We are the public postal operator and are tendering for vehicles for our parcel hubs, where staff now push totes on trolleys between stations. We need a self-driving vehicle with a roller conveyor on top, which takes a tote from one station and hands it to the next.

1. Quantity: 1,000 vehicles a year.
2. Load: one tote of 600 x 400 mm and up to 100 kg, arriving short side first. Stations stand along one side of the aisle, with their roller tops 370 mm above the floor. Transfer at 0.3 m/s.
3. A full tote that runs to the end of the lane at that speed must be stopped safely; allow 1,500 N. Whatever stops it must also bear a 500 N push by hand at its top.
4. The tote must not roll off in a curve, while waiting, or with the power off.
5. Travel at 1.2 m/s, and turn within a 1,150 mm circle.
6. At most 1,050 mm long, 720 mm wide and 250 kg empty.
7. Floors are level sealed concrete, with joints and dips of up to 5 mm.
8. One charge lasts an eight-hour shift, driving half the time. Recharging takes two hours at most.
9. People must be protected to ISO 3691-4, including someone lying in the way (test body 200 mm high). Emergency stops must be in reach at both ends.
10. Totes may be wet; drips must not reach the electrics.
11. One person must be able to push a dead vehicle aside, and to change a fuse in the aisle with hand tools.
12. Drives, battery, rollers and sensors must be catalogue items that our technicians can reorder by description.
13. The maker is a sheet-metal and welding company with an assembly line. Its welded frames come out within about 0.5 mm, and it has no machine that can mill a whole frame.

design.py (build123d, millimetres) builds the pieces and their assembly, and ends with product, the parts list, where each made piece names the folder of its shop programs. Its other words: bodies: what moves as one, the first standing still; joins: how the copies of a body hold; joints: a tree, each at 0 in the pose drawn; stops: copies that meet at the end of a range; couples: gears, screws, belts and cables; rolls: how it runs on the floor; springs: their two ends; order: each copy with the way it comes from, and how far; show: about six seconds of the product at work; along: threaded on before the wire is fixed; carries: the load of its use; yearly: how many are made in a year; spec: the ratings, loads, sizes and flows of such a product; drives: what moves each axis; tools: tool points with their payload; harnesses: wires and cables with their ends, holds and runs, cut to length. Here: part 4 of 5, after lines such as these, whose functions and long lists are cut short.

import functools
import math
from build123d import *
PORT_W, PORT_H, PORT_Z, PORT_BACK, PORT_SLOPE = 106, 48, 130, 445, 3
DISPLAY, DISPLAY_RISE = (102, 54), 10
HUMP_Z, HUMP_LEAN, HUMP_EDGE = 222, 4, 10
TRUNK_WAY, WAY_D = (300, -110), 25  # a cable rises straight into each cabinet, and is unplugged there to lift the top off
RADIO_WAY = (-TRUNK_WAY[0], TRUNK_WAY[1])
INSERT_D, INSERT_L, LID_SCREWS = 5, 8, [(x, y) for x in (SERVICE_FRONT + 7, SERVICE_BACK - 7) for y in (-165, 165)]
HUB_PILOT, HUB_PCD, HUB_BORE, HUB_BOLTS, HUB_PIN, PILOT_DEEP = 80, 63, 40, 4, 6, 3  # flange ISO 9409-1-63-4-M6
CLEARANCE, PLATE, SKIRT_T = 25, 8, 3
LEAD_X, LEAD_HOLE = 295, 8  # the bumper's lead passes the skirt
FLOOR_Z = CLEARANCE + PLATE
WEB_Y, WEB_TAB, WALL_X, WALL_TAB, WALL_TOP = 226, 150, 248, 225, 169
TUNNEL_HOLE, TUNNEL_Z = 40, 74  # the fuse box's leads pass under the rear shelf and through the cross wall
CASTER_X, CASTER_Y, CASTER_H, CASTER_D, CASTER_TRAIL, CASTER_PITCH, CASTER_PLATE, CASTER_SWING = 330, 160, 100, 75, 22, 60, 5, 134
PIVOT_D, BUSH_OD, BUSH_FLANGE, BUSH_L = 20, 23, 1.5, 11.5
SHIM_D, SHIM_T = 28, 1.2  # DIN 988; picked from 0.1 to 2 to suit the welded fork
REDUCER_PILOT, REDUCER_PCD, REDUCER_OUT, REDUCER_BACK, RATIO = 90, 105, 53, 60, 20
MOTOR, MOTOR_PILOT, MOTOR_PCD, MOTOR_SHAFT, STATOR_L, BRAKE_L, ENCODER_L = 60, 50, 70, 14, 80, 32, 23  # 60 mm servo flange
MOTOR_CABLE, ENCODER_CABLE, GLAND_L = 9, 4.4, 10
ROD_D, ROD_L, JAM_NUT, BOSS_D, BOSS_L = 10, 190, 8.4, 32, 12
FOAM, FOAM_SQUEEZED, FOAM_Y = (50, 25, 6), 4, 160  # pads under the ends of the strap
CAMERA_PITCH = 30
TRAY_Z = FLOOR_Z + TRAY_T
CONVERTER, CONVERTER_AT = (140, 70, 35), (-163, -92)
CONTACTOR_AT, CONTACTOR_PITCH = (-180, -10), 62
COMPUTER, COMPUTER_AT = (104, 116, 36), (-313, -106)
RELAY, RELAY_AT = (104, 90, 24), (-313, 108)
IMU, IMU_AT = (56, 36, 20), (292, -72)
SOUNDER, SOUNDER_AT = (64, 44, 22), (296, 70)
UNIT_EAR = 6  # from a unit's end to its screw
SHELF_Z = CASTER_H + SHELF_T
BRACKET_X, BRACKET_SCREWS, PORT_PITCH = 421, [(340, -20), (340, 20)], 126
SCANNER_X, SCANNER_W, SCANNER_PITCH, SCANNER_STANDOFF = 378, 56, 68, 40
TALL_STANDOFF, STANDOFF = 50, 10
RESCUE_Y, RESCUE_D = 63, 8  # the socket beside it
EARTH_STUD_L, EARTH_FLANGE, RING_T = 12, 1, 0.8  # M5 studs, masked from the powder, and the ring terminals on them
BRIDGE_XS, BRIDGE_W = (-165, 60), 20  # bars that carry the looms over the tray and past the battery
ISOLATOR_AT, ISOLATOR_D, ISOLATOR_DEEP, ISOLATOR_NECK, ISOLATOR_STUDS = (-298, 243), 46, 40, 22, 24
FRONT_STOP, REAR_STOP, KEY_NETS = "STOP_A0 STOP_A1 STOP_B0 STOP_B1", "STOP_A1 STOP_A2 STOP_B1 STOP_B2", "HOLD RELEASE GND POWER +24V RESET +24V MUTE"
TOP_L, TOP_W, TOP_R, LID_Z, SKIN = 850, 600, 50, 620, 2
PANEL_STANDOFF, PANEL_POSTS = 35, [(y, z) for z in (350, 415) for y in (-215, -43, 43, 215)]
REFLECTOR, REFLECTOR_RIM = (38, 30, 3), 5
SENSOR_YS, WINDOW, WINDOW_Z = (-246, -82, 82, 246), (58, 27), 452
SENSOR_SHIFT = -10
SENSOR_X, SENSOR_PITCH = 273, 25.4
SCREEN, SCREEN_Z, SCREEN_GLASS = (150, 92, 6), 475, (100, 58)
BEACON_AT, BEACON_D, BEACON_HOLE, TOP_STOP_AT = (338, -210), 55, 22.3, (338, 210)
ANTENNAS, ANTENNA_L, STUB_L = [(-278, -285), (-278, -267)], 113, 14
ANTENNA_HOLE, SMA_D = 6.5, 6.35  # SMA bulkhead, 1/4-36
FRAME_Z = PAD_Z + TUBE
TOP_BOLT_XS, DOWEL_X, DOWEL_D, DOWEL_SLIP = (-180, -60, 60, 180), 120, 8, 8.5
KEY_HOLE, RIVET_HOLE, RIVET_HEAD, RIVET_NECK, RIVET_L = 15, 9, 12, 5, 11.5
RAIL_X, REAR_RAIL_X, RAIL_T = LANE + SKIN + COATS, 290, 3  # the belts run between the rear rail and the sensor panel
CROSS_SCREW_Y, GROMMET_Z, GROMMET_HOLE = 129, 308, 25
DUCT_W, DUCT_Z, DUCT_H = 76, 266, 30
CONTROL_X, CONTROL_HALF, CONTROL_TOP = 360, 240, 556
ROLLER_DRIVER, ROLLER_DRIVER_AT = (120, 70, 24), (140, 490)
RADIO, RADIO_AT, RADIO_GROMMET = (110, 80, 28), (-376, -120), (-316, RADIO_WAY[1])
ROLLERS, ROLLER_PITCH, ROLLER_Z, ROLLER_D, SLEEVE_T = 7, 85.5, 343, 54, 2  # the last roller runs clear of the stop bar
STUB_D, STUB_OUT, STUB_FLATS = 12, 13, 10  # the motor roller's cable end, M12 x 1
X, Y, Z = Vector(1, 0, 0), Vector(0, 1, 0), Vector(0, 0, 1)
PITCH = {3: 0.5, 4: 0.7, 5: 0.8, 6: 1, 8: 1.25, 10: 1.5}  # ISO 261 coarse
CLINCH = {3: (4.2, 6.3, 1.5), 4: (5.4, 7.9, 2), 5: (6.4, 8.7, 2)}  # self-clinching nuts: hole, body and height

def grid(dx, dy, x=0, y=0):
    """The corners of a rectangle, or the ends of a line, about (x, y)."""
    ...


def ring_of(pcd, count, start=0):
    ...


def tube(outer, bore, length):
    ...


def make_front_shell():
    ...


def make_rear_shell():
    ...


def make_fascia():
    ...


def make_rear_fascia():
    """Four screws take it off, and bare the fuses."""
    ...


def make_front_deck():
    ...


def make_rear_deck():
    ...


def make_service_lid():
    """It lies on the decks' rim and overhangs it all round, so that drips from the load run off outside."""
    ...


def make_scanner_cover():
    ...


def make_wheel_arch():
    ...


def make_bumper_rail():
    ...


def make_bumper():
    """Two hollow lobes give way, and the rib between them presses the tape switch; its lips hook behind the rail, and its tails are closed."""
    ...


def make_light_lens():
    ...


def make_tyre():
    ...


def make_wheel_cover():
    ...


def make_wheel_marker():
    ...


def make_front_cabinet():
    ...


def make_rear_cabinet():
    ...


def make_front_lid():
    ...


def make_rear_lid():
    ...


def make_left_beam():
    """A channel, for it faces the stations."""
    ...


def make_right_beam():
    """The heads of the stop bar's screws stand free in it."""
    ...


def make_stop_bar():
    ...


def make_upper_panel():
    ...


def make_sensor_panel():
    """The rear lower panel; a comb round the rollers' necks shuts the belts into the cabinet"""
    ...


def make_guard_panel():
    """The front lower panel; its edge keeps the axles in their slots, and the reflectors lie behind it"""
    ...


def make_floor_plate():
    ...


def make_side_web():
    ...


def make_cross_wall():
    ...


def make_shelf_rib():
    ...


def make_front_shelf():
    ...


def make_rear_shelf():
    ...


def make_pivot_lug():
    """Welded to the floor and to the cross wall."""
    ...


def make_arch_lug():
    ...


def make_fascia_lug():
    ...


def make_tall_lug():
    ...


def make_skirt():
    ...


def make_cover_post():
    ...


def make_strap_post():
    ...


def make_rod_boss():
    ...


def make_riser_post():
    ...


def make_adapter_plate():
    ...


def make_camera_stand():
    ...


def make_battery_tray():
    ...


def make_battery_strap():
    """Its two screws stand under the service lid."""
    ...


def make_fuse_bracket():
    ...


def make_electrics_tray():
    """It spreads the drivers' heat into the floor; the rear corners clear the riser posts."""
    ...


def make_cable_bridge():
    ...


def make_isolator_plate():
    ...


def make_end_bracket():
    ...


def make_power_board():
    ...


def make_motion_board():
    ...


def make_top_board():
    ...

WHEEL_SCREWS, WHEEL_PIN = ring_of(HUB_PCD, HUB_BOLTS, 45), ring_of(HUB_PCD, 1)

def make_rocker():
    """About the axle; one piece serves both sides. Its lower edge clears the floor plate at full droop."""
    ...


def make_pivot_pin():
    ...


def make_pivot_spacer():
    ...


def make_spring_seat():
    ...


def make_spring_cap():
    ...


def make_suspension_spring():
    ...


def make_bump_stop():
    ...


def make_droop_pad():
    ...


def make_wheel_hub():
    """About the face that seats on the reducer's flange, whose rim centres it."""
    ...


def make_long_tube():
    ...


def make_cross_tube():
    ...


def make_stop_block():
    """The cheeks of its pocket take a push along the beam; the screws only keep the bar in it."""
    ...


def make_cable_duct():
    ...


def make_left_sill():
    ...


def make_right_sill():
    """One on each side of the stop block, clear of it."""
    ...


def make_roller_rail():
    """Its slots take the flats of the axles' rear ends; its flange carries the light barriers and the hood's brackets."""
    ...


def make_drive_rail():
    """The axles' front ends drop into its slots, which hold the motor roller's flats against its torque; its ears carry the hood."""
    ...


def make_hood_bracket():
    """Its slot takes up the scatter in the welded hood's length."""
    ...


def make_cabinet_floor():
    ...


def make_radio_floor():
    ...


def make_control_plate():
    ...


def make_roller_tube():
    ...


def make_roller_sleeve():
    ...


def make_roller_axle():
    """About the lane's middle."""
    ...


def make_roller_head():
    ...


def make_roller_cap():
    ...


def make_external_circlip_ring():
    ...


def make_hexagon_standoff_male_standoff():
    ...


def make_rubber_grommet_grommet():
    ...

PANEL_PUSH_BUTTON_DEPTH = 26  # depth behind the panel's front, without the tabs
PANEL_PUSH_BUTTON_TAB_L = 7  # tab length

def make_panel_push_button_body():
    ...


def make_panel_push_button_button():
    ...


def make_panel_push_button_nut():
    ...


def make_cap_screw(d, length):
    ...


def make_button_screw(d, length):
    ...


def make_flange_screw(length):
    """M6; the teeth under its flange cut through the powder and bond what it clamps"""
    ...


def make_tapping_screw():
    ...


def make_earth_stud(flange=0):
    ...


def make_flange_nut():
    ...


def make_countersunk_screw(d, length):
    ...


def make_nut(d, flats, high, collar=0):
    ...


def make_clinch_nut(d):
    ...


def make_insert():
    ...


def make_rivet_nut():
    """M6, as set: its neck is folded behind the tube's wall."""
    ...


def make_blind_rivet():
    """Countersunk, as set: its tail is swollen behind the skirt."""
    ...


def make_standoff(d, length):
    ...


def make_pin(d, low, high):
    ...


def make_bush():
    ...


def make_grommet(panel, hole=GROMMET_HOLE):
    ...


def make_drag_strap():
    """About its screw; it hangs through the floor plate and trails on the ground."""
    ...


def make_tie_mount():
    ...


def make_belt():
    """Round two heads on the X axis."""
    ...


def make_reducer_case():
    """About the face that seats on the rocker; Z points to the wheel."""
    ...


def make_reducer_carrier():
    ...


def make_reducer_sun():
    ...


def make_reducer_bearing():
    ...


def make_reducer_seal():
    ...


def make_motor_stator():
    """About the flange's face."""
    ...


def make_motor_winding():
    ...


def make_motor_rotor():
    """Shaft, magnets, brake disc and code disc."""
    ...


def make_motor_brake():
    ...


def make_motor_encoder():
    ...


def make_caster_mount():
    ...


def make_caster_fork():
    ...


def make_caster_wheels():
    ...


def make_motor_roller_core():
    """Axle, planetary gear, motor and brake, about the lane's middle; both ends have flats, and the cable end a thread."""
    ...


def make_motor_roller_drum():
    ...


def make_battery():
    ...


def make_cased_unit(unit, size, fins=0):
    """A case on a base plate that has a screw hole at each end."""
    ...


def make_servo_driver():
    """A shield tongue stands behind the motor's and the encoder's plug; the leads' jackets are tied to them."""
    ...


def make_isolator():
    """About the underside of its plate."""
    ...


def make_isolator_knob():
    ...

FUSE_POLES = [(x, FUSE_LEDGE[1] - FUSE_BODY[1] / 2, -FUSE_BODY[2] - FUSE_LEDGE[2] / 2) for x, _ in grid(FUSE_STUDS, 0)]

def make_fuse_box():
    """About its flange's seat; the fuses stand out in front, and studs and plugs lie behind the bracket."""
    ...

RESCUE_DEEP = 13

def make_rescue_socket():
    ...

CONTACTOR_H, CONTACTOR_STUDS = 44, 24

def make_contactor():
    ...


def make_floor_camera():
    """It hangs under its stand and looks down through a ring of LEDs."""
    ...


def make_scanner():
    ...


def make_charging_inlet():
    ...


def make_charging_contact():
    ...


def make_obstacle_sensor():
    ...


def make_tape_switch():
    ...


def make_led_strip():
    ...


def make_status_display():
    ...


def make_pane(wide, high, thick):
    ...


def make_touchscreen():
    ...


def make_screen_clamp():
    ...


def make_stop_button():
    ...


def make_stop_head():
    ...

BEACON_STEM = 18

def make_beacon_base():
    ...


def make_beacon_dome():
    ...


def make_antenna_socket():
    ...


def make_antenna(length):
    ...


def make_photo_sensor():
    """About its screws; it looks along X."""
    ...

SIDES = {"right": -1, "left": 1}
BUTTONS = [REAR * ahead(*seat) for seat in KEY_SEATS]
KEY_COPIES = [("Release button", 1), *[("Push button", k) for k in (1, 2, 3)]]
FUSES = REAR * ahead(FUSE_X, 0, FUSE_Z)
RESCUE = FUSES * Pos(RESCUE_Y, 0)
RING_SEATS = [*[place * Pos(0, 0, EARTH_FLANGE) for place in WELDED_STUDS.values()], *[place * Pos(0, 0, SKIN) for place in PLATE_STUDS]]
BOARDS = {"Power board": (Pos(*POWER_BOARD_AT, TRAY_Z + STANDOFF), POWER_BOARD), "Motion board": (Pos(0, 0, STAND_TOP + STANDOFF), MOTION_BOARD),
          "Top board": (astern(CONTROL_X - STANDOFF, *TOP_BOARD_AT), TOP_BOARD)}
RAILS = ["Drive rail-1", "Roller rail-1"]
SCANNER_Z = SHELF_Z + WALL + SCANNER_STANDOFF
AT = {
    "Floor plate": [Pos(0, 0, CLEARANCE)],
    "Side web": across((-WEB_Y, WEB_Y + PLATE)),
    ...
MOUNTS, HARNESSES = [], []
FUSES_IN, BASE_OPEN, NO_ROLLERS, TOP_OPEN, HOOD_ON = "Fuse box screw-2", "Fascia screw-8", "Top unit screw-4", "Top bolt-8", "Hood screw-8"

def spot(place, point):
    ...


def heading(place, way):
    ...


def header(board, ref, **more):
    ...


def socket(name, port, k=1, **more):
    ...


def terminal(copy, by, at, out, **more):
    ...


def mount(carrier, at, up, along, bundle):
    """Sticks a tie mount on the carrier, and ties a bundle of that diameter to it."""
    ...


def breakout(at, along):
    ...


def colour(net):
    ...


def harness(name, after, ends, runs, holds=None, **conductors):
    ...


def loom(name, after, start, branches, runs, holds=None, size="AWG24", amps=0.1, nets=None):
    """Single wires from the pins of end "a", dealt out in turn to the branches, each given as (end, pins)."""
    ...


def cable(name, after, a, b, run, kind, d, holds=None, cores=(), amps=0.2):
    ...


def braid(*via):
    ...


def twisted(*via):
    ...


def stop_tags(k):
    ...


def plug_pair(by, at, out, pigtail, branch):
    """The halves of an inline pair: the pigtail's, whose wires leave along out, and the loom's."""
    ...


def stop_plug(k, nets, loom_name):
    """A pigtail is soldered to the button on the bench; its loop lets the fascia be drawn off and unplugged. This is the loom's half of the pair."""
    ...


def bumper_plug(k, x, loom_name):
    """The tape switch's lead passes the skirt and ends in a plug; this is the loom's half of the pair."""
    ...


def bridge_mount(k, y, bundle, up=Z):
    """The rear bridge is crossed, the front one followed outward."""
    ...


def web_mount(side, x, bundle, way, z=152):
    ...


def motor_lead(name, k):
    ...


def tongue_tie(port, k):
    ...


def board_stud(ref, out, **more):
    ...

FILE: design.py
def fuse_stud(k, out, **more):
    return terminal("Fuse box-1", "ring M5", spot(FUSES, FUSE_POLES[k]), out, row=[0, 0, 1], **more)


def contactor_stud(k, out):
    return terminal("Contactor-1", "ring M5", (*grid(CONTACTOR_STUDS, 0, *CONTACTOR_AT)[k], TRAY_Z + CONTACTOR_H), out, row=[0, 0, 1])


def earth_ring(stud, seat, out, **more):
    return terminal(stud, "ring M5", spot(seat, (0, 0, 0)), out, row=heading(seat, Z), **more)


def in_tunnel(y, z):
    return [-WALL_X - PLATE / 2, y, TUNNEL_Z + z]


def tunnel_mount(y, along, bundle):
    """Under the rear shelf's edge, where fingers reach it."""
    return mount("Rear shelf-1", (-354, y, CASTER_H), -Z, along, bundle)


# 48 V; both leads are bolted to the isolator on the bench, before it goes in
HEAVY = "10 mm2 silicone"
POLES = [terminal("Isolator-1", "ring M6", (x, y, WALL_TOP - ISOLATOR_DEEP), -Y, row=[0, 0, -1]) for x, y in grid(ISOLATOR_STUDS, 0, *ISOLATOR_AT)]
loom("Battery lead", "Isolator nut-1", socket("Battery", "out", after=BASE_OPEN), {"b": (board_stud("J5", Y, after=FUSES_IN), 1), "c": (POLES[1], 1)},
     [["a", 93, "y"], ["y", 170, [-97, 122, 130], "b"], ["y", 130, [-110, 138, 184], "t", 170, [-210, 188, 160], [-255, 203, 135], "c"]],
     {"y": breakout((-45, 122, 185), -X), "t": {**bridge_mount(1, 150, 6.5), "after": FUSES_IN}}, HEAVY, 22, ["GND", "PACK"])
loom("Isolator lead", "Isolator nut-1", POLES[0], {"b": (fuse_stud(0, Y, after=FUSES_IN), 1)}, [["a", 75, "t1", 165, [-398, 165, 108], [-416, 135, 65], "t2", 76, "b"]],
     {"t1": {**mount("Rear shelf-1", (-340, 174, SHELF_Z), Z, -X, 6.5), "after": FUSES_IN},
      "t2": {**mount("Floor plate-1", (-411, 100, FLOOR_Z), Z, -Y, 6.5), "after": FUSES_IN}}, HEAVY, 22, ["BATT"])
loom("Charge lead", BASE_OPEN, terminal("Charging inlet-1", "lead", (BRACKET_X, 0, PORT_Z + 5), -X, row=[0, 1, 0], pitch=8),
     {"b": (socket("Battery", "charge", fitted_in_place=True), 2)}, [["a", 150, [350, 0, 150], "b"]], size=HEAVY, amps=30, nets=["GND", "CHARGE"])
loom("Contactor in", FUSES_IN, fuse_stud(1, X), {"b": (contactor_stud(0, -X), 1)}, [["a", 48, "t", 152, in_tunnel(-5, 8), "b"]],
     {"t": tunnel_mount(-30, X, 5.3)}, "AWG10 silicone", 18, ["+48V"])
loom("Contactor out", "Board screw-6", board_stud("J2", -Y), {"b": (contactor_stud(1, Y), 1)}, [["a", 76, "b"]], size="AWG10 silicone", amps=18)
harness("Converter feed", FUSES_IN, {"a": header("Power", "J1"), "b": socket("Converter", "in", keyed="blue sleeve"), "c": socket("Fuse box", "48 V")},
        [twisted("a", 51, "y"), twisted("y", 105, "b"), twisted("y", 105, [-175, 24, 70], "t1", 155, in_tunnel(8, -5), "t2", 56, "c")],
        {"y": breakout((-137, 16, 105), -X), "t1": mount("Electrics tray-1", (-212, 18, TRAY_Z), Z, -X, 4.6),
         "t2": tunnel_mount(16, -X, 4.6)},
        wires=[["AUX", "c.1", "b.2", "AWG18 silicone red", 4], ["GND", "a.1", "b.1", "AWG18 silicone black", 4], ["PRE_IN", "c.2", "a.2", "AWG18 silicone violet", 0.5]])
XT60_CUP = {"mm2": 3.5}  # its solder cups are made for AWG12
loom("Left feed", "Board screw-6", header("Power", "J3", **XT60_CUP), {"b": (socket("Servo driver", "supply", 2, **XT60_CUP), 2)},
     [["a", 105, [-173, 145, 122], "b"]], size="AWG12 silicone", amps=9)
loom("Right feed", BASE_OPEN, header("Power", "J4", **XT60_CUP), {"b": (socket("Servo driver", "supply", 1, **XT60_CUP), 2)},
     [["a", 145, [-218, 15, 110], "t", 150, [-190, -140, 120], "b"]],
     {"t": mount("Cross wall-2", (-WALL_X, -70, 100), X, -Y, 9.2)}, "AWG12 silicone", 9)
loom("Precharge lead", BASE_OPEN, header("Power", "J6"), {"b": (socket("Safety relay", "precharge"), 2)},
     [twisted("a", 165, [-158, 90, 94], [-226, 84, 100], "t", 125, [-240, 16, 125], [-268, 20, 136], "b")], {"t": mount("Cross wall-2", (-WALL_X, 48, 100), X, -Y, 3)}, amps=0.5)

# 24 V and signals of the base
loom("24 V feed", BASE_OPEN, header("Motion", "J1"), {"b": (socket("Converter", "out", keyed="white sleeve"), 2)},
     [["a", 185, [-65, -20, 200], [-108, -62, 150], "b"]], size="AWG16 silicone", amps=7.5)
loom("Fuse loom", FUSES_IN, header("Motion", "J13"),
     {"fuses": (socket("Fuse box", "24 V"), 6), "rescue": (terminal("Rescue socket-1", "lead", spot(RESCUE, (0, 0, -RESCUE_DEEP)), X), 2)},
     [braid("a", 275, [-40, -8, 212], [-85, -4, 170], [-95, -35, 75], "t1", 70, "t2", 165, in_tunnel(-7, -6), "t3"), ["t3", 56, "fuses"],
      twisted("t3", 110, [-382, -22, 66], [-400, -58, 72], "rescue")],
     {"t1": mount("Electrics tray-1", (-140, -42, TRAY_Z), Z, -X, 7), "t2": mount("Electrics tray-1", (-208, -40, TRAY_Z), Z, -X, 7),
      "t3": tunnel_mount(-7, -X, 7)},
     "AWG20", {"VIN": 3.8, "FEED": 3.5, "HOLD": 0.8, "+24V": 1.5, "V_PC": 1.7, "RESCUE": 0.6, "GND": 0.6})
loom("Coil lead", BASE_OPEN, header("Motion", "J5", keyed="orange label"),
     {"b": (terminal("Contactor-1", "lead", (CONTACTOR_AT[0] + 22, CONTACTOR_AT[1], TRAY_Z + 18), X), 4)},
     [twisted("a", 190, [-58, 4, 182], [-72, 14, 120], "t", 60, "b")], {"t": mount("Electrics tray-1", (-105, -10, TRAY_Z), Z, -X, 3.5)}, amps=0.2)
for k, (name, side) in enumerate(SIDES.items(), 1):
    title = name.title()
    loom(f"{title} control", BASE_OPEN, header("Motion", f"J{4 - k}"), {"b": (socket("Servo driver", "control", k), 8)},
         [twisted("a", 165, [-62, side * 64, 188], [-120, side * 70, 162], "t", 120, [-160, side * 150, 138], "b")],
         {"t": mount("Cable bridge-1", (BRIDGE_XS[0], side * 105, WALL_TOP), -Z, Y * side, 5)}, "AWG22", {"V_BRAKE": 0.3, "GND": 0.4})
    cable(f"{title} motor", BASE_OPEN, motor_lead("Motor stator", k), socket("Servo driver", "motor", k), ["a", 215, [-65, side * 169, 194], "t", 31, "b"],
          "4x1.5 + 2x0.5 screened robot cable", MOTOR_CABLE, tongue_tie("motor", k),
          [("U", "brown", 9), ("V", "black", 9), ("W", "grey", 9), ("FRAME", "green-yellow", 0), ("BRAKE+", "red", 0.3), ("BRAKE-", "blue", 0.3)])
    cable(f"{title} encoder", BASE_OPEN, motor_lead("Motor encoder", k), socket("Servo driver", "encoder", k),
          ["a", 210, [-74, side * 85, 98], [-72, side * 130, 135], [-88, side * 160, 165], "t", 37, "b"], "6x0.14 screened robot cable", ENCODER_CABLE,
          tongue_tie("encoder", k),
          [("+5V", "red", 0.1), ("0V", "black", 0.1), ("CLOCK+", "green", 0), ("CLOCK-", "yellow", 0), ("DATA+", "white", 0), ("DATA-", "blue", 0)])
loom("Safety loom", BASE_OPEN, header("Motion", "J4"), {"b": (socket("Safety relay", "io"), 22)},
     [braid("a", 150, [-80, 34, 203], "t", 190, [-270, 75, 188], "b")],
     {"t": bridge_mount(1, 40, 9.5)}, "AWG22", {"FEED": 3.5, "SAFE": 3.5, "HOLD": 0.8, "BRAKE": 0.6, "ENABLE": 0.2})
cable("Scanner field lead", BASE_OPEN, terminal("Scanner-1", "lead", (-SCANNER_X, SCANNER_W / 2, SCANNER_Z + 14), Y), socket("Safety relay", "scanner"),
      ["a", 115, [-385, 62, 165], [-400, 80, 142], "b"], "6x0.25 cable", 5.6,
      cores=[("+24V", "brown", 0.2), ("GND", "blue", 0.2), ("OSSD1", "white", 0), ("OSSD2", "grey", 0), ("FIELD1", "yellow", 0), ("FIELD2", "green", 0)])
loom("Computer feed", BASE_OPEN, header("Motion", "J7"), {"b": (socket("Computer", "supply"), 4)},
     [twisted("a", 150, [-80, -44, 203], "t", 175, [-285, -68, 185], "b")],
     {"t": bridge_mount(1, -52, 4)}, "AWG22", {"V_PC": 1.7, "GND": 1.7})
loom("Battery bus", BASE_OPEN, header("Motion", "J6"), {"b": (socket("Battery", "bus"), 4)}, [twisted("a", 100, [46, -90, 200], "b")])
loom("Front right loom", BASE_OPEN, header("Motion", "J8"),
     {"display": (socket("Status display", "io"), 4), "imu": (socket("Inertial unit", "bus"), 4), "bumper": bumper_plug(1, LEAD_X, "Front right loom")},
     [braid("a", 130, [22, -97, 198], [40, -125, 168], "t0", 95, [72, -202, 142], "t1", 88, "t2", 95, [252, -208, 136], "y"),
      twisted("y", 125, [355, -212, 124], "display"), twisted("y", 130, [310, -160, 125], "imu"), twisted("y", 90, [312, -220, 115], "bumper")],
     {"t0": bridge_mount(2, -165, 6, -Z), "t1": web_mount(-1, 110, 6, 1, 128), "t2": web_mount(-1, 195, 6, 1, 128), "y": breakout((285, -208, 138), X)})
loom("Front left loom", BASE_OPEN, header("Motion", "J12", keyed="yellow label"),
     {"stop": stop_plug(1, FRONT_STOP, "Front left loom"), "sounder": (socket("Sounder", "in"), 2)},
     [braid("a", 155, [50, 92, 205], [60, 138, 203], "t0", 85, "t1", 108, "t2", 75, "y"), twisted("y", 50, "stop"),
      twisted("y", 130, [312, 160, 125], "sounder")],
     {"t0": bridge_mount(2, 180, 5), "t1": web_mount(1, 110, 5, 1), "t2": web_mount(1, 215, 5, 1), "y": breakout((285, 208, 145), X)})
# the stop button on the rear lid has a pigtail too, which is unplugged in the rear cabinet to lift the hood off
HOOD_STOP = "STOP_A4 STOP_A2 STOP_B4 STOP_B2".split()
HOOD_PLUG, HOOD_MATE = plug_pair("JST SM 4", (-345, -150, 500), -Y, "Rear top pigtail", "Rear right loom.hood")
loom("Rear top pigtail", "Stop button nut-4", {**HOOD_PLUG, "after": HOOD_ON}, {"b": stop_tags(4)}, [twisted("a", 120, [-342, -205, 520], "b")],
     nets=HOOD_STOP)
loom("Rear right loom", BASE_OPEN, header("Motion", "J9"),
     {"stop": stop_plug(2, "STOP_A1 STOP_A4 STOP_B1 STOP_B4", "Rear right loom"), "sensor": (socket("Obstacle sensor", "bus"), 4),
      "light": (socket("LED strip", "in", 1), 4), "bumper": bumper_plug(2, -LEAD_X, "Rear right loom"), "hood": ({**HOOD_MATE, "after": HOOD_ON}, 0)},
     [braid("a", 215, [-35, -112, 205], [-115, -155, 203], "t0", 85, "t1", 62, "y"), twisted("y", 50, "stop"),
      twisted("y", 150, [-350, -185, 140], "t2", 150, [-378, -15, 135], "sensor"),
      twisted("y", 145, [-300, -245, 105], "light"), twisted("y", 100, [-315, -220, 115], "bumper"),
      twisted("y", 245, [-310, -165, 170], [-297, -115, HUMP_Z], [-312, -115, FRAME_Z], "t3", 210, [-335, -118, 420], [-345, -108, 480], "hood")],
     {"t0": bridge_mount(1, -182, 7), "t1": web_mount(-1, -228, 7, -1), "y": breakout((-285, -208, 145), -X),
      "t2": mount("Computer-1", (COMPUTER_AT[0] - COMPUTER[0] / 2 + 2 * UNIT_EAR, -115, SHELF_Z + 20), -X, Y, 4),
      "t3": {**mount("Roller rail-1", (-REAR_RAIL_X - RAIL_T, -125, 320), -X, Z, 4), "after": TOP_OPEN}})
for k in (1, 3):  # each contact on the rear lid follows the rear fascia's in series
    wires, link = HARNESSES[-1]["wires"], HOOD_STOP[k - 1]
    wires[k][2] = f"hood.{k + 1}"
    wires.append([link, f"stop.{k + 1}", f"hood.{k}", f"AWG24 {colour(link)}", 0.1])
KEY_TAGS = {f"key{n}": (terminal(f"{name}-{k}", "solder", spot(place, (2, 0, -PANEL_PUSH_BUTTON_DEPTH - PANEL_PUSH_BUTTON_TAB_L)), X, row=[0, 1, 0],
                                 pitch=4), 2) for n, ((name, k), place) in enumerate(zip(KEY_COPIES, BUTTONS), 1)}
KEY_PLUG, KEY_MATE = plug_pair("JST SM 8", (-345, 165, 152), -Y, "Key pigtail", "Rear left loom.keys")
loom("Key pigtail", "Push button nut-3", KEY_PLUG, KEY_TAGS,
     [braid("a", 90, [-365, 120, 150], "y"), *[twisted("y", length, key) for key, length in zip(KEY_TAGS, (90, 75, 70, 50))]],
     {"y": breakout((-386, 152, 140), Y)}, nets=KEY_NETS.split(), amps={"HOLD": 0.6, "RELEASE": 0.6})
loom("Rear left loom", BASE_OPEN, header("Motion", "J10"), {"light": (socket("LED strip", "in", 2), 4), "keys": (KEY_MATE, 8)},
     [braid("a", 215, [-38, 112, 207], [-115, 155, 203], "t0", 85, "t1", 85, "y"), twisted("y", 180, [-338, 220, 125], [-315, 262, 85], "light"),
      braid("y", 60, "keys")],
     {"t0": bridge_mount(1, 182, 6), "t1": web_mount(1, -228, 6, -1), "y": breakout((-305, 206, 148), -X)}, amps={"HOLD": 0.6, "RELEASE": 0.6})

# Ethernet, and the aerials
PATCH = ("Cat6 slim patch cable", 3.8)
cable("Camera patch", BASE_OPEN, socket("Floor camera", "net"), socket("Computer", "camera"), ["a", 135, "t", 100, "b"], *PATCH,
      {"t": bridge_mount(1, -25, 4, -Z)})
cable("Scanner lead", BASE_OPEN, terminal("Scanner-1", "lead", (SCANNER_W / 2 - SCANNER_X, 15, SCANNER_Z + 14), X), socket("Computer", "scanner"),
      ["a", 100, [-312, 22, 152], "b"], *PATCH)
cable("Radio patch", BASE_OPEN, socket("Computer", "radio"), socket("Radio", "net", after=TOP_OPEN),
      ["a", 290, [*RADIO_WAY, HUMP_Z], [*RADIO_GROMMET, FRAME_Z], [-351, -110, 380], "b"], *PATCH)
for k, (port, (x, y)) in enumerate(zip(("main", "second"), ANTENNAS), 1):
    cable(f"Pigtail {k}", HOOD_ON, terminal(f"Antenna socket-{k}", "lead", (x, y, LID_Z - 14), -Z), socket("Radio", port),
          ["a", 155 - 15 * k, "t", 245, "b"], "coax RG316", 2.5,
          {"t": mount("Rear cabinet-1", (30 * k - 380, SKIN - TOP_W / 2, 500), Y, -Z, 2.5)}, amps=0)

# The top
IN_DUCT = DUCT_Z + SKIN


def duct_mount(x, y, along, bundle):
    return mount("Cable duct-1", (x, y, IN_DUCT), Z, along, bundle)


def plate_mount(y, z, along, bundle):
    return mount("Control plate-1", (CONTROL_X, y, z), -X, along, bundle)


loom("Trunk", BASE_OPEN, header("Motion", "J11"), {"b": (header("Top", "J1", after=TOP_OPEN), 10)},
     [braid("a", 135, [25, -5, 205], [56, -32, 194], "t0", 98, "t1", 90, [74, -202, 168], "t2", 88, "t3", 110, [250, -198, 154], "t4", 285, [*TRUNK_WAY, HUMP_Z],
            [*TRUNK_WAY, FRAME_Z], "t5", 105, "b")],
     {"t0": bridge_mount(2, -70, 7), "t1": bridge_mount(2, -165, 7), "t2": web_mount(-1, 110, 7, 1), "t3": web_mount(-1, 195, 7, 1),
      "t4": mount("Cross wall-1", (WALL_X + PLATE, -155, 155), X, Y, 7),
      "t5": {**plate_mount(-70, 375, Z, 7), "after": TOP_OPEN}},
     "AWG22", {"+24V": 0.5, "GND": 2, "SAFE": 3.5})
loom("Roller control", TOP_OPEN, header("Top", "J2"), {"b": (socket("Roller driver", "io"), 6)},
     [twisted("a", 140, [310, -55, 465], "t", 150, [295, 85, 460], "b")],
     {"t": plate_mount(10, 425, Y, 5.5)}, "AWG20", {"SAFE": 3.5, "GND": 3.5})
loom("Touchscreen lead", HOOD_ON, header("Top", "J3"), {"b": (socket("Touchscreen", "io"), 4)}, [twisted("a", 145, [312, -45, 495], "b")], amps=0.2)
loom("Beacon lead", HOOD_ON, header("Top", "J4"), {"b": (terminal("Beacon base-1", "lead", (*BEACON_AT, LID_Z - BEACON_STEM), -Z), 4)},
     [twisted("a", 100, [315, -198, 550], "b")])
loom("Top stop lead", "Stop button nut-3", header("Top", "J5", after=HOOD_ON), {"b": stop_tags(3)},
     [twisted("a", 105, [325, -80, 535], "t1", 173, "t2", 90, "b")],
     {"t1": {**plate_mount(-20, 542, Y, 4), "after": HOOD_ON}, "t2": {**plate_mount(150, 542, Y, 4), "after": HOOD_ON}})
BOND = {"size": "2.5 mm2", "amps": 0, "nets": ["FRAME"]}
loom("Top bond", BASE_OPEN, earth_ring("Earth stud-1", RING_SEATS[0], -X), {"b": (earth_ring("Plate stud-1", RING_SEATS[2], -Z, after=TOP_OPEN), 1)},
     [["a", 335, [307, -110, 150], [306, -114, HUMP_Z], [305, -114, FRAME_Z], [320, -75, 322], "t", 67, "b"]],
     {"t": {**plate_mount(-47, 380, Z, 3.7), "after": TOP_OPEN}}, **BOND)
loom("Hood bond", "Stop button nut-3", earth_ring("Earth stud-2", RING_SEATS[1], X), {"b": (earth_ring("Plate stud-2", RING_SEATS[3], Y, after=HOOD_ON), 1)},
     [["a", 90, "b"]], **BOND)
cable("Motor roller lead", TOP_OPEN, terminal("Motor roller core-1", "lead", (RAIL_X + STUB_OUT, 0, ROLLER_Z), X),
      socket("Roller driver", "motor", fitted_in_place=True), ["a", 130, "t", 115, "b"], "10x0.25 cable", 6.8, {"t": plate_mount(75, 360, Y, 6.8)},
      [("U", "brown", 3), ("V", "black", 3), ("W", "grey", 3), ("+5V", "red", 0), ("0V", "blue", 0), ("HALL1", "white", 0), ("HALL2", "yellow", 0),
       ("HALL3", "green", 0), ("BRAKE+", "orange", 0.2), ("BRAKE-", "violet", 0.2)])
EYES = {f"eye{k}": terminal(f"Photo sensor-{k}", "lead", (-SENSOR_X - 4, y + SENSOR_SHIFT, WINDOW_Z), -X, after="Sensor screw-8")
        for k, y in enumerate(SENSOR_YS, 1)}
# their leads are tied into the open duct before the rollers go in; the sensors are screwed to the rail afterward
harness("Light barriers", NO_ROLLERS, {"a": header("Top", "J6", fitted_in_place=True), **EYES},
        [braid("a", 190, [300, -175, 420], "t1", 172, [340, -15, 312], "floor", 87, [RAIL_X, 4, GROMMET_Z],
               "front", 93, "t2", 132, "t3", 132, "t4", 115, "rear", 135, [-REAR_RAIL_X, 0, GROMMET_Z - 2], "y"),
         ["y", 180, "right", 170, [-330, -245, 428], "eye1"], ["y", 185, [-340, -70, 428], "eye2"], ["y", 175, [-340, 55, 428], "eye3"],
         ["y", 180, "left", 150, [-330, 225, 428], "eye4"]],
        {"t1": plate_mount(-125, 325, Y, 9), "floor": mount("Control plate-1", (300, 10, FRAME_Z + 2 * SKIN), Z, -X, 9),
         **{f"t{3 + k}": duct_mount(-130 * k, 20, -X, 9) for k in (-1, 0, 1)}, "y": breakout((-340, 0, 355), Z),
         **{name: mount(rail, (*at, FRAME_Z + RAIL_T), Z, -X, 9) for name, rail, at in zip(("front", "rear"), RAILS, ((220, 10), (-235, 0)))},
         **{name: mount("Roller rail-1", (-REAR_RAIL_X - RAIL_T, side * 160, 400), -X, Y * side, 3.5) for name, side in SIDES.items()}},
        cables=[{"kind": "3x0.14 cable", "d": 3.5, "from": "a", "to": eye,
                 "cores": [[net, str(3 * k + pin), str(pin), shade, 0.03]
                           for pin, (net, shade) in enumerate((("V_EYE", "brown"), ("GND", "blue"), (eye.upper(), "black")),
                                   1)]} for k, eye in enumerate(EYES)])
AT["Tie mount"] = [place for _, place in MOUNTS]


# ---------------------------------------------------------------- assembly

def copies(piece, places):
    return [place * piece for place in places]


if __name__ == "__main__":
    assembly = Compound(children=[
        *copies(make_floor_plate(), AT["Floor plate"]),  # Floor plate
        *copies(make_side_web(), AT["Side web"]),  # Side web
        *copies(make_cross_wall(), AT["Cross wall"]),  # Cross wall
        *copies(make_shelf_rib(), AT["Shelf rib"]),  # Shelf rib
        *copies(make_front_shelf(), AT["Front shelf"]),  # Front shelf
        *copies(make_rear_shelf(), AT["Rear shelf"]),  # Rear shelf
        *copies(make_pivot_lug(), AT["Pivot lug"]),  # Pivot lug
        *copies(make_arch_lug(), AT["Arch lug"]),  # Arch lug
        *copies(make_fascia_lug(), AT["Fascia lug"]),  # Fascia lug
        *copies(make_tall_lug(), AT["Tall lug"]),  # Tall lug
        *copies(make_skirt(), AT["Skirt"]),  # Skirt
        *copies(make_cover_post(), AT["Cover post"]),  # Cover post
        *copies(make_strap_post(), AT["Strap post"]),  # Strap post
        *copies(make_rod_boss(), AT["Rod boss"]),  # Rod boss
        *copies(make_riser_post(), AT["Riser post"]),  # Riser post
        *copies(make_countersunk_screw(10, 25), AT["Riser screw"]),  # Riser screw
        *copies(make_adapter_plate(), AT["Adapter plate"]),  # Adapter plate
        *copies(make_pin(DOWEL_D, 0, 16), AT["Dowel"]),  # Dowel
        *copies(make_caster_mount(), AT["Caster mount"]),  # Caster mount
        *copies(make_caster_fork(), AT["Caster fork"]),  # Caster fork
        *copies(make_caster_wheels(), AT["Caster wheels"]),  # Caster wheels
        *copies(make_cap_screw(8, 14), AT["Caster screw"]),  # Caster screw
        *copies(make_rocker(), AT["Rocker"]),  # Rocker
        *copies(make_bush(), AT["Pivot bush"]),  # Pivot bush
        *copies(make_pivot_pin(), AT["Pivot pin"]),  # Pivot pin
        *copies(make_pivot_spacer(), AT["Pivot spacer"]),  # Pivot spacer
        *copies(tube(SHIM_D, PIVOT_D + 0.1, SHIM_T), AT["Pivot shim"]),  # Pivot shim
        *copies(make_external_circlip_ring(), AT["Circlip"]),  # Circlip
        *copies(make_pin(ROD_D, -ROD_L, 0), AT["Spring rod"]),  # Spring rod
        *copies(make_nut(ROD_D, 16, JAM_NUT), AT["Jam nut"]),  # Jam nut
        *copies(make_droop_pad(), AT["Droop pad"]),  # Droop pad
        *copies(make_spring_seat(), AT["Spring seat"]),  # Spring seat
        *copies(make_suspension_spring(), AT["Suspension spring"]),  # Suspension spring
        *copies(make_bump_stop(), AT["Bump stop"]),  # Bump stop
        *copies(make_spring_cap(), AT["Spring cap"]),  # Spring cap
        *copies(make_nut(ROD_D, 16, JAM_NUT, 3), AT["Preload nut"]),  # Preload nut
        *copies(make_reducer_case(), AT["Reducer case"]),  # Reducer case
        *copies(make_reducer_carrier(), AT["Reducer carrier"]),  # Reducer carrier
        *copies(make_reducer_sun(), AT["Reducer sun"]),  # Reducer sun
        *copies(make_reducer_bearing(), AT["Reducer bearing"]),  # Reducer bearing
        *copies(make_reducer_seal(), AT["Reducer seal"]),  # Reducer seal
        *copies(make_cap_screw(6, 30), AT["Reducer screw"]),  # Reducer screw
        *copies(make_motor_stator(), AT["Motor stator"]),  # Motor stator
        *copies(make_motor_winding(), AT["Motor winding"]),  # Motor winding
        *copies(make_motor_rotor(), AT["Motor rotor"]),  # Motor rotor
        *copies(make_motor_brake(), AT["Motor brake"]),  # Motor brake
        *copies(make_motor_encoder(), AT["Motor encoder"]),  # Motor encoder
        *copies(make_cap_screw(5, 16), AT["Motor screw"]),  # Motor screw
        *copies(make_wheel_hub(), AT["Wheel hub"]),  # Wheel hub
        *copies(make_tyre(), AT["Tyre"]),  # Tyre
        *copies(make_cap_screw(6, 20), AT["Wheel screw"]),  # Wheel screw
        *copies(make_pin(HUB_PIN, 0, 16), AT["Wheel pin"]),  # Wheel pin
        *copies(make_wheel_cover(), AT["Wheel cover"]),  # Wheel cover
        *copies(make_wheel_marker(), AT["Wheel marker"]),  # Wheel marker
        *copies(make_button_screw(3, 8), AT["Cover screw"]),  # Cover screw
        *copies(make_camera_stand(), AT["Camera stand"]),  # Camera stand
        *copies(make_cap_screw(5, 10), AT["Stand screw"]),  # Stand screw
        *copies(make_floor_camera(), AT["Floor camera"]),  # Floor camera
        *copies(make_cap_screw(4, 8), AT["Camera screw"]),  # Camera screw
        *copies(make_battery_tray(), AT["Battery tray"]),  # Battery tray
        *copies(make_cap_screw(5, 10), AT["Battery tray screw"]),  # Battery tray screw
        *copies(make_battery(), AT["Battery"]),  # Battery
        *copies(make_battery_strap(), AT["Battery strap"]),  # Battery strap
        *copies(make_pane(*FOAM), AT["Battery pad"]),  # Battery pad
        *copies(make_cap_screw(5, 10), AT["Strap screw"]),  # Strap screw
        *copies(make_fuse_bracket(), AT["Fuse bracket"]),  # Fuse bracket
        *copies(make_cap_screw(5, 10), AT["Fuse bracket screw"]),  # Fuse bracket screw
        *copies(make_fuse_box(), AT["Fuse box"]),  # Fuse box
        *copies(make_cap_screw(4, 8), AT["Fuse box screw"]),  # Fuse box screw
        *copies(make_rescue_socket(), AT["Rescue socket"]),  # Rescue socket
        *copies(make_nut(RESCUE_D, 11, 2), AT["Rescue socket nut"]),  # Rescue socket nut
        *copies(make_grommet(PLATE, TUNNEL_HOLE), AT["Wall grommet"]),  # Wall grommet
        *copies(make_earth_stud(EARTH_FLANGE), AT["Earth stud"]),  # Earth stud
        *copies(make_earth_stud(), AT["Plate stud"]),  # Plate stud
        *copies(make_flange_nut(), AT["Earth nut"]),  # Earth nut
        *copies(make_drag_strap(), AT["Drag strap"]),  # Drag strap
        *copies(make_cap_screw(5, 10), AT["Drag screw"]),  # Drag screw
        *copies(make_electrics_tray(), AT["Electrics tray"]),  # Electrics tray
        *copies(make_cap_screw(5, 16), AT["Tray screw"]),  # Tray screw
        *copies(make_servo_driver(), AT["Servo driver"]),  # Servo driver
        *copies(make_cased_unit("Converter", CONVERTER, 9), AT["Converter"]),  # Converter
        *copies(make_contactor(), AT["Contactor"]),  # Contactor
        *copies(make_cased_unit("Computer", COMPUTER, 15), AT["Computer"]),  # Computer
        *copies(make_cased_unit("Safety relay", RELAY), AT["Safety relay"]),  # Safety relay
        *copies(make_cased_unit("Inertial unit", IMU), AT["Inertial unit"]),  # Inertial unit
        *copies(make_cased_unit("Sounder", SOUNDER, 5), AT["Sounder"]),  # Sounder
        *copies(make_cap_screw(4, 10), AT["Unit screw"]),  # Unit screw
        *copies(make_power_board(), AT["Power board"]),  # Power board
        *copies(make_motion_board(), AT["Motion board"]),  # Motion board
        *copies(make_top_board(), AT["Top board"]),  # Top board
        *copies(make_hexagon_standoff_male_standoff(), AT["Board standoff"]),  # Board standoff
        *copies(make_cap_screw(3, 6), AT["Board screw"]),  # Board screw
        *copies(make_cable_bridge(), AT["Cable bridge"]),  # Cable bridge
        *copies(make_cap_screw(4, 10), AT["Bridge screw"]),  # Bridge screw
        *copies(make_isolator_plate(), AT["Isolator plate"]),  # Isolator plate
        *copies(make_isolator(), AT["Isolator"]),  # Isolator
        *copies(make_nut(ISOLATOR_NECK, 27, 4), AT["Isolator nut"]),  # Isolator nut
        *copies(make_isolator_knob(), AT["Isolator knob"]),  # Isolator knob
        *copies(make_end_bracket(), AT["End bracket"]),  # End bracket
        *copies(make_cap_screw(5, 10), AT["Bracket screw"]),  # Bracket screw
        *copies(make_charging_inlet(), AT["Charging inlet"]),  # Charging inlet
        *copies(make_charging_contact(), AT["Charging contact"]),  # Charging contact
        *copies(make_obstacle_sensor(), AT["Obstacle sensor"]),  # Obstacle sensor
        *copies(make_cap_screw(4, 8), AT["Port screw"]),  # Port screw
        *copies(make_scanner(), AT["Scanner"]),  # Scanner
        *copies(make_cap_screw(4, 8), AT["Scanner screw"]),  # Scanner screw
        *copies(make_standoff(4, SCANNER_STANDOFF), AT["Scanner standoff"]),  # Scanner standoff
        *copies(make_standoff(4, TALL_STANDOFF), AT["Tall standoff"]),  # Tall standoff
        *copies(make_bumper_rail(), AT["Bumper rail"]),  # Bumper rail
        *copies(make_blind_rivet(), AT["Rail rivet"]),  # Rail rivet
        *copies(make_tape_switch(), AT["Tape switch"]),  # Tape switch
        *copies(make_bumper(), AT["Bumper"]),  # Bumper
        *copies(make_wheel_arch(), AT["Wheel arch"]),  # Wheel arch
        *copies(make_button_screw(4, 10), AT["Arch screw"]),  # Arch screw
        *copies(make_front_shell(), AT["Front shell"]),  # Front shell
        *copies(make_rear_shell(), AT["Rear shell"]),  # Rear shell
        *copies(make_button_screw(5, 10), AT["Shell screw"]),  # Shell screw
        *copies(make_light_lens(), AT["Light lens"]),  # Light lens
        *copies(make_led_strip(), AT["LED strip"]),  # LED strip
        *copies(make_fascia(), AT["Fascia"]),  # Fascia
        *copies(make_rear_fascia(), AT["Rear fascia"]),  # Rear fascia
        *copies(make_button_screw(4, 12), AT["Fascia screw"]),  # Fascia screw
        *copies(make_status_display(), AT["Status display"]),  # Status display
        *copies(make_pane(*DISPLAY, 2), AT["Display glass"]),  # Display glass
        *copies(make_panel_push_button_body(), AT["Release button"]),  # Release button
        *copies(make_panel_push_button_button(), AT["Release button key"]),  # Release button key
        *copies(make_panel_push_button_nut(), AT["Release button nut"]),  # Release button nut
        *copies(make_panel_push_button_body(), AT["Push button"]),  # Push button
        *copies(make_panel_push_button_button(), AT["Push button key"]),  # Push button key
        *copies(make_panel_push_button_nut(), AT["Push button nut"]),  # Push button nut
        *copies(make_stop_button(), AT["Stop button"]),  # Stop button
        *copies(make_stop_head(), AT["Stop button head"]),  # Stop button head
        *copies(make_nut(16, 19, 3), AT["Stop button nut"]),  # Stop button nut
        *copies(make_front_deck(), AT["Front deck"]),  # Front deck
        *copies(make_rear_deck(), AT["Rear deck"]),  # Rear deck
        *copies(make_button_screw(4, 10), AT["Deck screw"]),  # Deck screw
        *copies(make_insert(), AT["Lid insert"]),  # Lid insert
        *copies(make_service_lid(), AT["Service lid"]),  # Service lid
        *copies(make_button_screw(4, 8), AT["Lid screw"]),  # Lid screw
        *copies(make_scanner_cover(), AT["Scanner cover"]),  # Scanner cover
        *copies(make_tapping_screw(), AT["Scanner cover screw"]),  # Scanner cover screw
        *copies(make_long_tube(), AT["Long tube"]),  # Long tube
        *copies(make_cross_tube(), AT["Cross tube"]),  # Cross tube
        *copies(make_stop_block(), AT["Stop block"]),  # Stop block
        *copies(make_cable_duct(), AT["Cable duct"]),  # Cable duct
        *copies(make_left_sill(), AT["Left sill"]),  # Left sill
        *copies(make_right_sill(), AT["Right sill"]),  # Right sill
        *copies(make_cap_screw(8, 12), AT["Top bolt"]),  # Top bolt
        *copies(make_drive_rail(), AT["Drive rail"]),  # Drive rail
        *copies(make_roller_rail(), AT["Roller rail"]),  # Roller rail
        *copies(make_clinch_nut(3), AT["Clinch nut M3"]),  # Clinch nut M3
        *copies(make_clinch_nut(4), AT["Clinch nut M4"]),  # Clinch nut M4
        *copies(make_clinch_nut(5), AT["Clinch nut M5"]),  # Clinch nut M5
        *copies(make_rivet_nut(), AT["Rivet nut"]),  # Rivet nut
        *copies(make_flange_screw(16), AT["Rail screw"]),  # Rail screw
        *copies(make_grommet(RAIL_T), AT["Rail grommet"]),  # Rail grommet
        *copies(make_rubber_grommet_grommet(), AT["Floor grommet"]),  # Floor grommet
        *copies(make_roller_tube(), AT["Roller tube"]),  # Roller tube
        *copies(make_roller_sleeve(), AT["Roller sleeve"]),  # Roller sleeve
        *copies(make_roller_head(), AT["Roller head"]),  # Roller head
        *copies(make_roller_cap(), AT["Roller cap"]),  # Roller cap
        *copies(make_roller_axle(), AT["Roller axle"]),  # Roller axle
        *copies(make_motor_roller_core(), AT["Motor roller core"]),  # Motor roller core
        *copies(make_motor_roller_drum(), AT["Motor roller drum"]),  # Motor roller drum
        *copies(make_roller_sleeve(), AT["Motor roller sleeve"]),  # Motor roller sleeve
        *copies(make_nut(STUB_D, 18, 6), AT["Motor roller nut"]),  # Motor roller nut
        *copies(make_belt(), AT["Belt"]),  # Belt

        *copies(make_photo_sensor(), AT["Photo sensor"]),  # Photo sensor
        *copies(make_pane(18, 10, 1), AT["Photo sensor lens"]),  # Photo sensor lens
        *copies(make_cap_screw(3, 25), AT["Sensor screw"]),  # Sensor screw
        *copies(make_pane(*REFLECTOR), AT["Reflector"]),  # Reflector
        *copies(make_cabinet_floor(), AT["Cabinet floor"]),  # Cabinet floor
        *copies(make_radio_floor(), AT["Radio floor"]),  # Radio floor
        *copies(make_control_plate(), AT["Control plate"]),  # Control plate
        *copies(make_cap_screw(6, 16), AT["Floor screw"]),  # Floor screw
        *copies(make_cased_unit("Roller driver", ROLLER_DRIVER), AT["Roller driver"]),  # Roller driver
        *copies(make_cased_unit("Radio", RADIO), AT["Radio"]),  # Radio
        *copies(make_cap_screw(4, 8), AT["Top unit screw"]),  # Top unit screw
        *copies(make_front_cabinet(), AT["Front cabinet"]),  # Front cabinet
        *copies(make_rear_cabinet(), AT["Rear cabinet"]),  # Rear cabinet
        *copies(make_front_lid(), AT["Front lid"]),  # Front lid
        *copies(make_rear_lid(), AT["Rear lid"]),  # Rear lid
        *copies(make_right_beam(), AT["Right beam"]),  # Right beam
        *copies(make_left_beam(), AT["Left beam"]),  # Left beam
        *copies(make_button_screw(5, 8), AT["Hood screw"]),  # Hood screw
        *copies(make_hood_bracket(), AT["Hood bracket"]),  # Hood bracket
        *copies(make_cap_screw(5, 10), AT["Hood bracket screw"]),  # Hood bracket screw
        *copies(make_stop_bar(), AT["Stop bar"]),  # Stop bar
        *copies(make_cap_screw(6, 25), AT["Bar screw"]),  # Bar screw
        *copies(make_upper_panel(), AT["Upper panel"]),  # Upper panel
        *copies(make_button_screw(4, 10), AT["Upper panel screw"]),  # Upper panel screw
        *copies(make_guard_panel(), AT["Guard panel"]),  # Guard panel
        *copies(make_sensor_panel(), AT["Sensor panel"]),  # Sensor panel
        *copies(make_standoff(4, PANEL_STANDOFF), AT["Panel standoff"]),  # Panel standoff
        *copies(make_button_screw(4, 8), AT["Comb screw"]),  # Comb screw
        *copies(make_button_screw(4, 6), AT["Lower panel screw"]),  # Lower panel screw
        *copies(make_button_screw(4, 10), AT["Panel rail screw"]),  # Panel rail screw
        *copies(make_touchscreen(), AT["Touchscreen"]),  # Touchscreen
        *copies(make_pane(*SCREEN_GLASS, 1.5), AT["Touchscreen glass"]),  # Touchscreen glass
        *copies(make_screen_clamp(), AT["Touchscreen clamp"]),  # Touchscreen clamp
        *copies(make_beacon_base(), AT["Beacon base"]),  # Beacon base
        *copies(make_beacon_dome(), AT["Beacon dome"]),  # Beacon dome
        *copies(make_nut(22, 27, 4), AT["Beacon nut"]),  # Beacon nut
        *copies(make_antenna_socket(), AT["Antenna socket"]),  # Antenna socket
        *copies(make_nut(SMA_D, 7.9, 1.8), AT["Antenna nut"]),  # Antenna nut
        *copies(make_antenna(ANTENNA_L), AT["Whip antenna"]),  # Whip antenna
        *copies(make_antenna(STUB_L), AT["Stub antenna"]),  # Stub antenna
        *copies(make_tie_mount(), AT["Tie mount"]),  # Tie mount
    ])


# ---------------------------------------------------------------- the product

ORANGE, ORANGE_PLASTIC, BLACK, ZINC = "#ee7420 paint", "#f4691a plastic", "black paint", "zinc steel"
STEEL, SHEET, GALVANISED, TURNING = "mild steel S235", "steel DC01", "galvanised steel DX51D", "free-cutting steel 11SMnPb30"


def made(material, finish, *names):
    return {name: {"folder": name.lower().replace(" ", "_"), "material": material, "finish": finish} for name in names}


def standard(size, *names):
    return {name: {"bought": size} for name in names}


def unit(sold_as, *parts):
    """The parts of one bought unit, each as name, material, finish, grams and threads."""
    return {name: {"bought": sold_as, "material": material, "finish": finish, "grams": grams, **({"threads": list(threads)} if threads else {})}
            for name, material, finish, grams, *threads in parts}


def thread(d, start, end, at=(0, 0), male=False, pitch=None):
    return {"male": male, "d": d, "pitch": pitch or PITCH[d], "from": [*at, start], "to": [*at, end]}


def push_button(name, action):
    return unit(f"panel push button 16 mm, {action}, flush, 3 A", (name, "stainless steel 304", "stainless steel", 13.7, thread(16, 0, -15, male=True, pitch=1)),
                (f"{name} key", "stainless steel 304", "stainless steel", 2.3), (f"{name} nut", "nickel brass", "nickel", 2.4, thread(16, -2, -5, pitch=1)))


def every(*names):
    return [f"{name}-{k + 1}" for name in names for k in range(len(AT[name]))]


def share(k, shares, *names):
    """The copies that belong to the k-th of several like sets, counted from 1."""
    return [f"{name}-{i + 1}" for name in names for i in range((k - 1) * len(AT[name]) // shares, k * len(AT[name]) // shares)]


def put(what, way=Z, travel=None):
    return {"put": [what] if isinstance(what, str) else what, "from": list(way), "travel": travel or 60}


def group(name, first, *steps):
    return {"group": name, "steps": [{"put": [first] if isinstance(first, str) else first}, *steps]}


PLASTIC = "ABS"
PIECES = {
    **made(STEEL, BLACK, "Floor plate", "Side web", "Cross wall", "Shelf rib", "Front shelf", "Rear shelf", "Pivot lug", "Arch lug", "Fascia lug", "Tall lug", "Skirt",
           "Cover post", "Strap post", "Rod boss", "Stop block", "Drive rail", "Roller rail", "Hood bracket"),
    **made("structural steel S355", ZINC, "Rocker"),
    **made("structural steel S690QL", BLACK, "Adapter plate"),
    **made("structural steel S355", BLACK, "Long tube", "Cross tube"),
    **made("steel C45", "blackened steel", "Pivot pin"),
    **made(TURNING, "blackened steel", "Riser post"),
    **made(TURNING, ZINC, "Pivot spacer", "Spring seat", "Spring cap"),
    **made("spring steel", "blue paint", "Suspension spring"),
    **made("rubber PU", "black rubber", "Bump stop"),
    **made("rubber NR", "black rubber", "Droop pad"),
    **made("rubber EPDM", "black rubber", "Bumper"),
    **made("cast iron", BLACK, "Wheel hub"),
    **made("TPU", "#2a2c30 plastic", "Tyre"),
    **made("PC-ABS", ORANGE_PLASTIC, "Front shell", "Rear shell"),
    **made(PLASTIC, ORANGE_PLASTIC, "Wheel marker"),
    **made(PLASTIC, "black plastic", "Fascia", "Rear fascia", "Front deck", "Rear deck", "Wheel arch", "Wheel cover"),
    **made("acrylic", "#b8ffd0 plastic", "Light lens"),
    **made(GALVANISED, ZINC, "Camera stand", "Battery tray", "Battery strap", "Cable bridge", "Isolator plate", "End bracket", "Control plate",
           "Fuse bracket"),
    **made("aluminium 6063", "aluminium", "Bumper rail"),
    **made("aluminium 5052-H32", "aluminium", "Electrics tray"),
    **made("aluminium 5052-H32", "#2b2e32 paint", "Upper panel"),
    **made("aluminium 5052-H32", BLACK, "Service lid"),
    **made(SHEET, BLACK, "Scanner cover", "Cable duct", "Left sill", "Right sill", "Cabinet floor", "Radio floor", "Guard panel", "Sensor panel"),
    **made(SHEET, ORANGE, "Front cabinet", "Rear cabinet", "Front lid", "Rear lid", "Right beam", "Left beam"),
    **made("wear steel 450 HB", ORANGE, "Stop bar"),
    **made("FR4", "green plastic", *BOARDS),
    # every screw, the spring rods and the motor roller's nut go in with medium threadlocker; on plastics it is a dry patch
    **standard("ISO10642 M10x25", "Riser screw"),
    **standard("ISO4762 M8x14", "Caster screw"),
    **standard("ISO4762 M8x12", "Top bolt"),
    **standard("ISO4762 M6x30", "Reducer screw"),
    **standard("ISO4762 M6x25", "Bar screw"),
    **standard("ISO4762 M6x20", "Wheel screw"),
    **standard("ISO4762 M6x16", "Floor screw"),
    **standard("ISO4762 M5x16", "Motor screw", "Tray screw"),
    **standard("ISO4762 M5x10", "Stand screw", "Bracket screw", "Hood bracket screw", "Strap screw", "Battery tray screw", "Fuse bracket screw", "Drag screw"),
    **standard("ISO4762 M4x10", "Bridge screw", "Unit screw"),
    **standard("ISO4762 M4x8", "Top unit screw", "Camera screw", "Port screw", "Scanner screw", "Fuse box screw"),
    **standard("ISO4762 M3x6", "Board screw"),
    **standard("ISO4762 M3x25", "Sensor screw"),
    **standard("ISO7380 M3x8", "Cover screw"),
    **standard("ISO7380 M4x6", "Lower panel screw"),
    **standard("ISO7380 M4x8", "Lid screw", "Comb screw"),
    **standard("ISO7380 M4x10", "Arch screw", "Deck screw", "Upper panel screw", "Panel rail screw"),
    **standard("ISO7380 M4x12", "Fascia screw"),
    **standard("ISO7380 M5x10", "Shell screw"),
    **standard("ISO7380 M5x8", "Hood screw"),
    **standard("TAPPING 2.9x9.5", "Scanner cover screw"),
    **standard(f"INSERT M4x{INSERT_L}", "Lid insert"),
    **standard(f"STUD M5x{EARTH_STUD_L}", "Plate stud"),
    **standard("ISO2338 8x16", "Dowel"),
    **standard("ISO2338 6x16", "Wheel pin"),
    **standard(f"ROD M10x{ROD_L}", "Spring rod"),
    **standard("ISO4032 M10", "Jam nut"),
    **standard("ISO7040 M10", "Preload nut"),
    **standard("ISO4035 M12x1", "Motor roller nut"),
    **{f"Clinch nut M{d}": {"bought": f"CLINCH M{d}"} for d in CLINCH},
    **unit("socket flange screw M6 x 16, serrated under the head, zinc plated", ("Rail screw", "steel", ZINC, 7, thread(6, 0, -16, male=True))),
    **unit("weld stud M5 x 12, ISO 13918 PT, steel 4.8, copper plated",
           ("Earth stud", STEEL, "copper plated steel", 1.62, thread(5, EARTH_FLANGE, EARTH_STUD_L, male=True))),
    **unit("serrated flange nut M5, class 8, zinc plated, DIN 6923", ("Earth nut", "steel, class 8", ZINC, 2.1, thread(5, 0, 5))),
    **unit("antistatic drag strap 20 x 3, conductive rubber with a wire core and an eyelet", ("Drag strap", "rubber", "black rubber", 7)),
    **unit("blind rivet nut M6, countersunk head, sheet 1.5-4, steel", ("Rivet nut", "steel", ZINC, 3.6, thread(6, -RIVET_NECK, -RIVET_L))),
    **unit("self-adhesive EPDM foam pad 50 x 25 x 6", ("Battery pad", "foam", "black rubber", 1)),
    **unit("blind rivet 3 x 8, countersunk head, aluminium", ("Rail rivet", "aluminium", "aluminium", 0.2)),
    **unit("conveyor roller 50 x 1.5 with PJ head, ball bearings and 2 mm antistatic PVC sleeve, axle 15 with 12 flats, 1200 N",
           ("Roller tube", "steel", ZINC, 810), ("Roller sleeve", "PVC", "black plastic", 195), ("Roller head", "aluminium", "aluminium", 200),
           ("Roller cap", "aluminium", "aluminium", 105), ("Roller axle", "steel", ZINC, 775)),
    **unit("flanged composite bush 20 x 23 x 11.5, flange 30", ("Pivot bush", "mild steel strip with sintered bronze and PTFE lining", "tin-plated steel", 12)),
    **unit("shaft circlip DIN 471 20 x 1.2, groove 19 x 1.3", ("Circlip", "spring steel", "blackened spring steel", 1.308)),
    **unit("shim ring DIN 988 20 x 28 x 1.2", ("Pivot shim", "steel", "steel", 2.8)),
    **unit("ribbed belt PJ 302, 3 ribs, elastic, antistatic", ("Belt", "rubber", "black rubber", 8)),  # stretched to 306 over two heads
    **unit("rubber grommet for a 25 mm hole, 25 x 19, 3 mm panel", ("Rail grommet", "rubber", "black rubber", 3)),
    **unit("rubber grommet for a 25 mm hole, 25 x 19, 2 mm panel", ("Floor grommet", "rubber", "black rubber", 2.99)),
    **unit("rubber grommet for a 40 mm hole, 40 x 34, 8 mm panel", ("Wall grommet", "rubber", "black rubber", 6)),
    **unit("male-female hexagon standoff M3 x 10 + 6, 5.5 across flats, brass",
           ("Board standoff", "brass", "brass", 2.23, thread(3, -0.75, -6, male=True), thread(3, STANDOFF, STANDOFF - 6))),
    **unit("male-female hexagon standoff M4 x 50 + 8, 7 across flats, brass",
           ("Tall standoff", "brass", "brass", 18, thread(4, 0, -8, male=True), thread(4, TALL_STANDOFF, TALL_STANDOFF - 9))),
    **unit("brass hexagon spacer M4 x 40, with an 8 mm stud",
           ("Scanner standoff", "brass", "brass", 14, thread(4, 0, -8, male=True), thread(4, SCANNER_STANDOFF, SCANNER_STANDOFF - 9))),
    **unit("brass hexagon spacer M4 x 35, with an 8 mm stud",
           ("Panel standoff", "brass", "brass", 12, thread(4, 0, -8, male=True), thread(4, PANEL_STANDOFF, PANEL_STANDOFF - 9))),
    **unit("twin-wheel swivel caster 75 for AGVs, plate 76 x 76, 100 high, polyurethane, 200 kg",
           ("Caster mount", "steel", ZINC, 340), ("Caster fork", "steel", ZINC, 340), ("Caster wheels", "polyurethane on steel", "dark grey plastic", 650)),
    **unit("planetary reducer 90 with flange ISO 9409-1-63-4-M6, two stages, 20:1, 60 N m, 4 kN radial",
           ("Reducer case", "steel", "blackened steel", 2050, *[thread(6, 0, -10, at) for at in ring_of(REDUCER_PCD, 6)],
            *[thread(5, -REDUCER_BACK, 12 - REDUCER_BACK, at) for at in ring_of(MOTOR_PCD, 4, 45)]),
           ("Reducer carrier", "steel", "steel", 1250, *[thread(6, REDUCER_OUT, REDUCER_OUT - 10, at) for at in WHEEL_SCREWS]),
           ("Reducer sun", "steel", "steel", 75), ("Reducer bearing", "bearing steel", "steel", 190), ("Reducer seal", "rubber NBR", "black rubber", 25)),
    **unit("brushless servo motor 60, 48 V 400 W, 3000 rpm, 1.27 N m, with 24 V brake 1.5 N m, 17-bit safety encoder and leads",
           ("Motor stator", "aluminium", "aluminium", 420), ("Motor winding", "copper", "copper", 430), ("Motor rotor", "steel", "steel", 380),
           ("Motor brake", "steel", "blackened steel", 500), ("Motor encoder", "pa6", "black plastic", 90)),
    **unit("motor roller 50, brushless 24 V 50 W, planetary gear 36:1, 2.5 N m, spring-applied brake 5 N m, Hall sensors, PJ head, 2 mm antistatic PVC sleeve",
           ("Motor roller core", "steel", "steel", 2200, thread(STUB_D, RAIL_X, RAIL_X + STUB_OUT, male=True, pitch=1)),
           ("Motor roller drum", "steel", ZINC, 1100), ("Motor roller sleeve", "PVC", "black plastic", 195)),
    **unit("LiFePO4 battery pack 48 V 30 Ah with BMS protection, thermistor, 35 A fuse, switched output and switched charge port",
           ("Battery", "steel", "#30405a paint", 20000)),
    **unit("servo driver 48 V, 12 A, 24 A peak, CAN with safe speed, quick-stop input, safe torque off, brake supply wired through",
           ("Servo driver", "aluminium", "dark grey paint", 420)),
    **unit("DC/DC converter 48 V to 24 V, 240 W", ("Converter", "aluminium", "aluminium", 520)),
    **unit("DC contactor 50 A with mirror contact, coil 24 V 4 W", ("Contactor", "pa6", "white plastic", 190)),
    **unit("panel fuse box with two buses of four mini blade fuses, 58 V, 60 A a bus, M5 studs and plugs", ("Fuse box", "pa6", "black plastic", 85)),
    **unit("DC barrel socket, panel 5.5 x 2.1, M8, 24 V 3 A, with leads",
           ("Rescue socket", "brass", "nickel", 4, thread(RESCUE_D, 0, -8, male=True, pitch=1)),
           ("Rescue socket nut", "brass", "nickel", 0.9, thread(RESCUE_D, 0, 2, pitch=1))),
    **unit("battery isolator switch 60 V 100 A, lockable, M22, M6 studs",
           ("Isolator", "pa6", "black plastic", 130, thread(ISOLATOR_NECK, 0, 12, male=True, pitch=1.5)),
           ("Isolator nut", "brass", "nickel", 9, thread(ISOLATOR_NECK, 0, 4, pitch=1.5)), ("Isolator knob", "pa6", "#c0181e plastic", 14)),
    **unit("fanless industrial computer 24 V 25 W, CAN, three PoE ports", ("Computer", "aluminium", "grey paint", 650)),
    **unit("motor roller driver 24 V, 3.5 A, 5 A peak, NPN run and direction inputs, brake output", ("Roller driver", "PC", "grey plastic", 130)),
    **unit("industrial Wi-Fi client, PoE 5 W, two SMA ports", ("Radio", "aluminium", "dark grey paint", 260)),
    **unit("configurable safety relay 24 V, PL d: stop, bumper, OSSD and PNP inputs, speed monitor over CAN, SS1, one instant and three delayed 6 A contacts",
           ("Safety relay", "pa6", "yellow plastic", 280)),
    **unit("nine-axis inertial unit 24 V, CAN", ("Inertial unit", "aluminium", "red paint", 50)),
    **unit("sounder 24 V 2 W", ("Sounder", PLASTIC, "black plastic", 45)),
    **unit("floor code camera with LED ring, PoE 5 W",
           ("Floor camera", "aluminium", "dark grey paint", 260, *[thread(4, 0, -8, at) for at in grid(0, CAMERA_PITCH)])),
    **unit("safety laser scanner 270 degrees, PL d, 24 V 4 W, two OSSD outputs, four fields to 3 m, Ethernet", ("Scanner", "PC", "black plastic", 300)),
    **unit("time-of-flight obstacle sensor 24 V 3 W, CAN", ("Obstacle sensor", "PC", "black plastic", 140)),
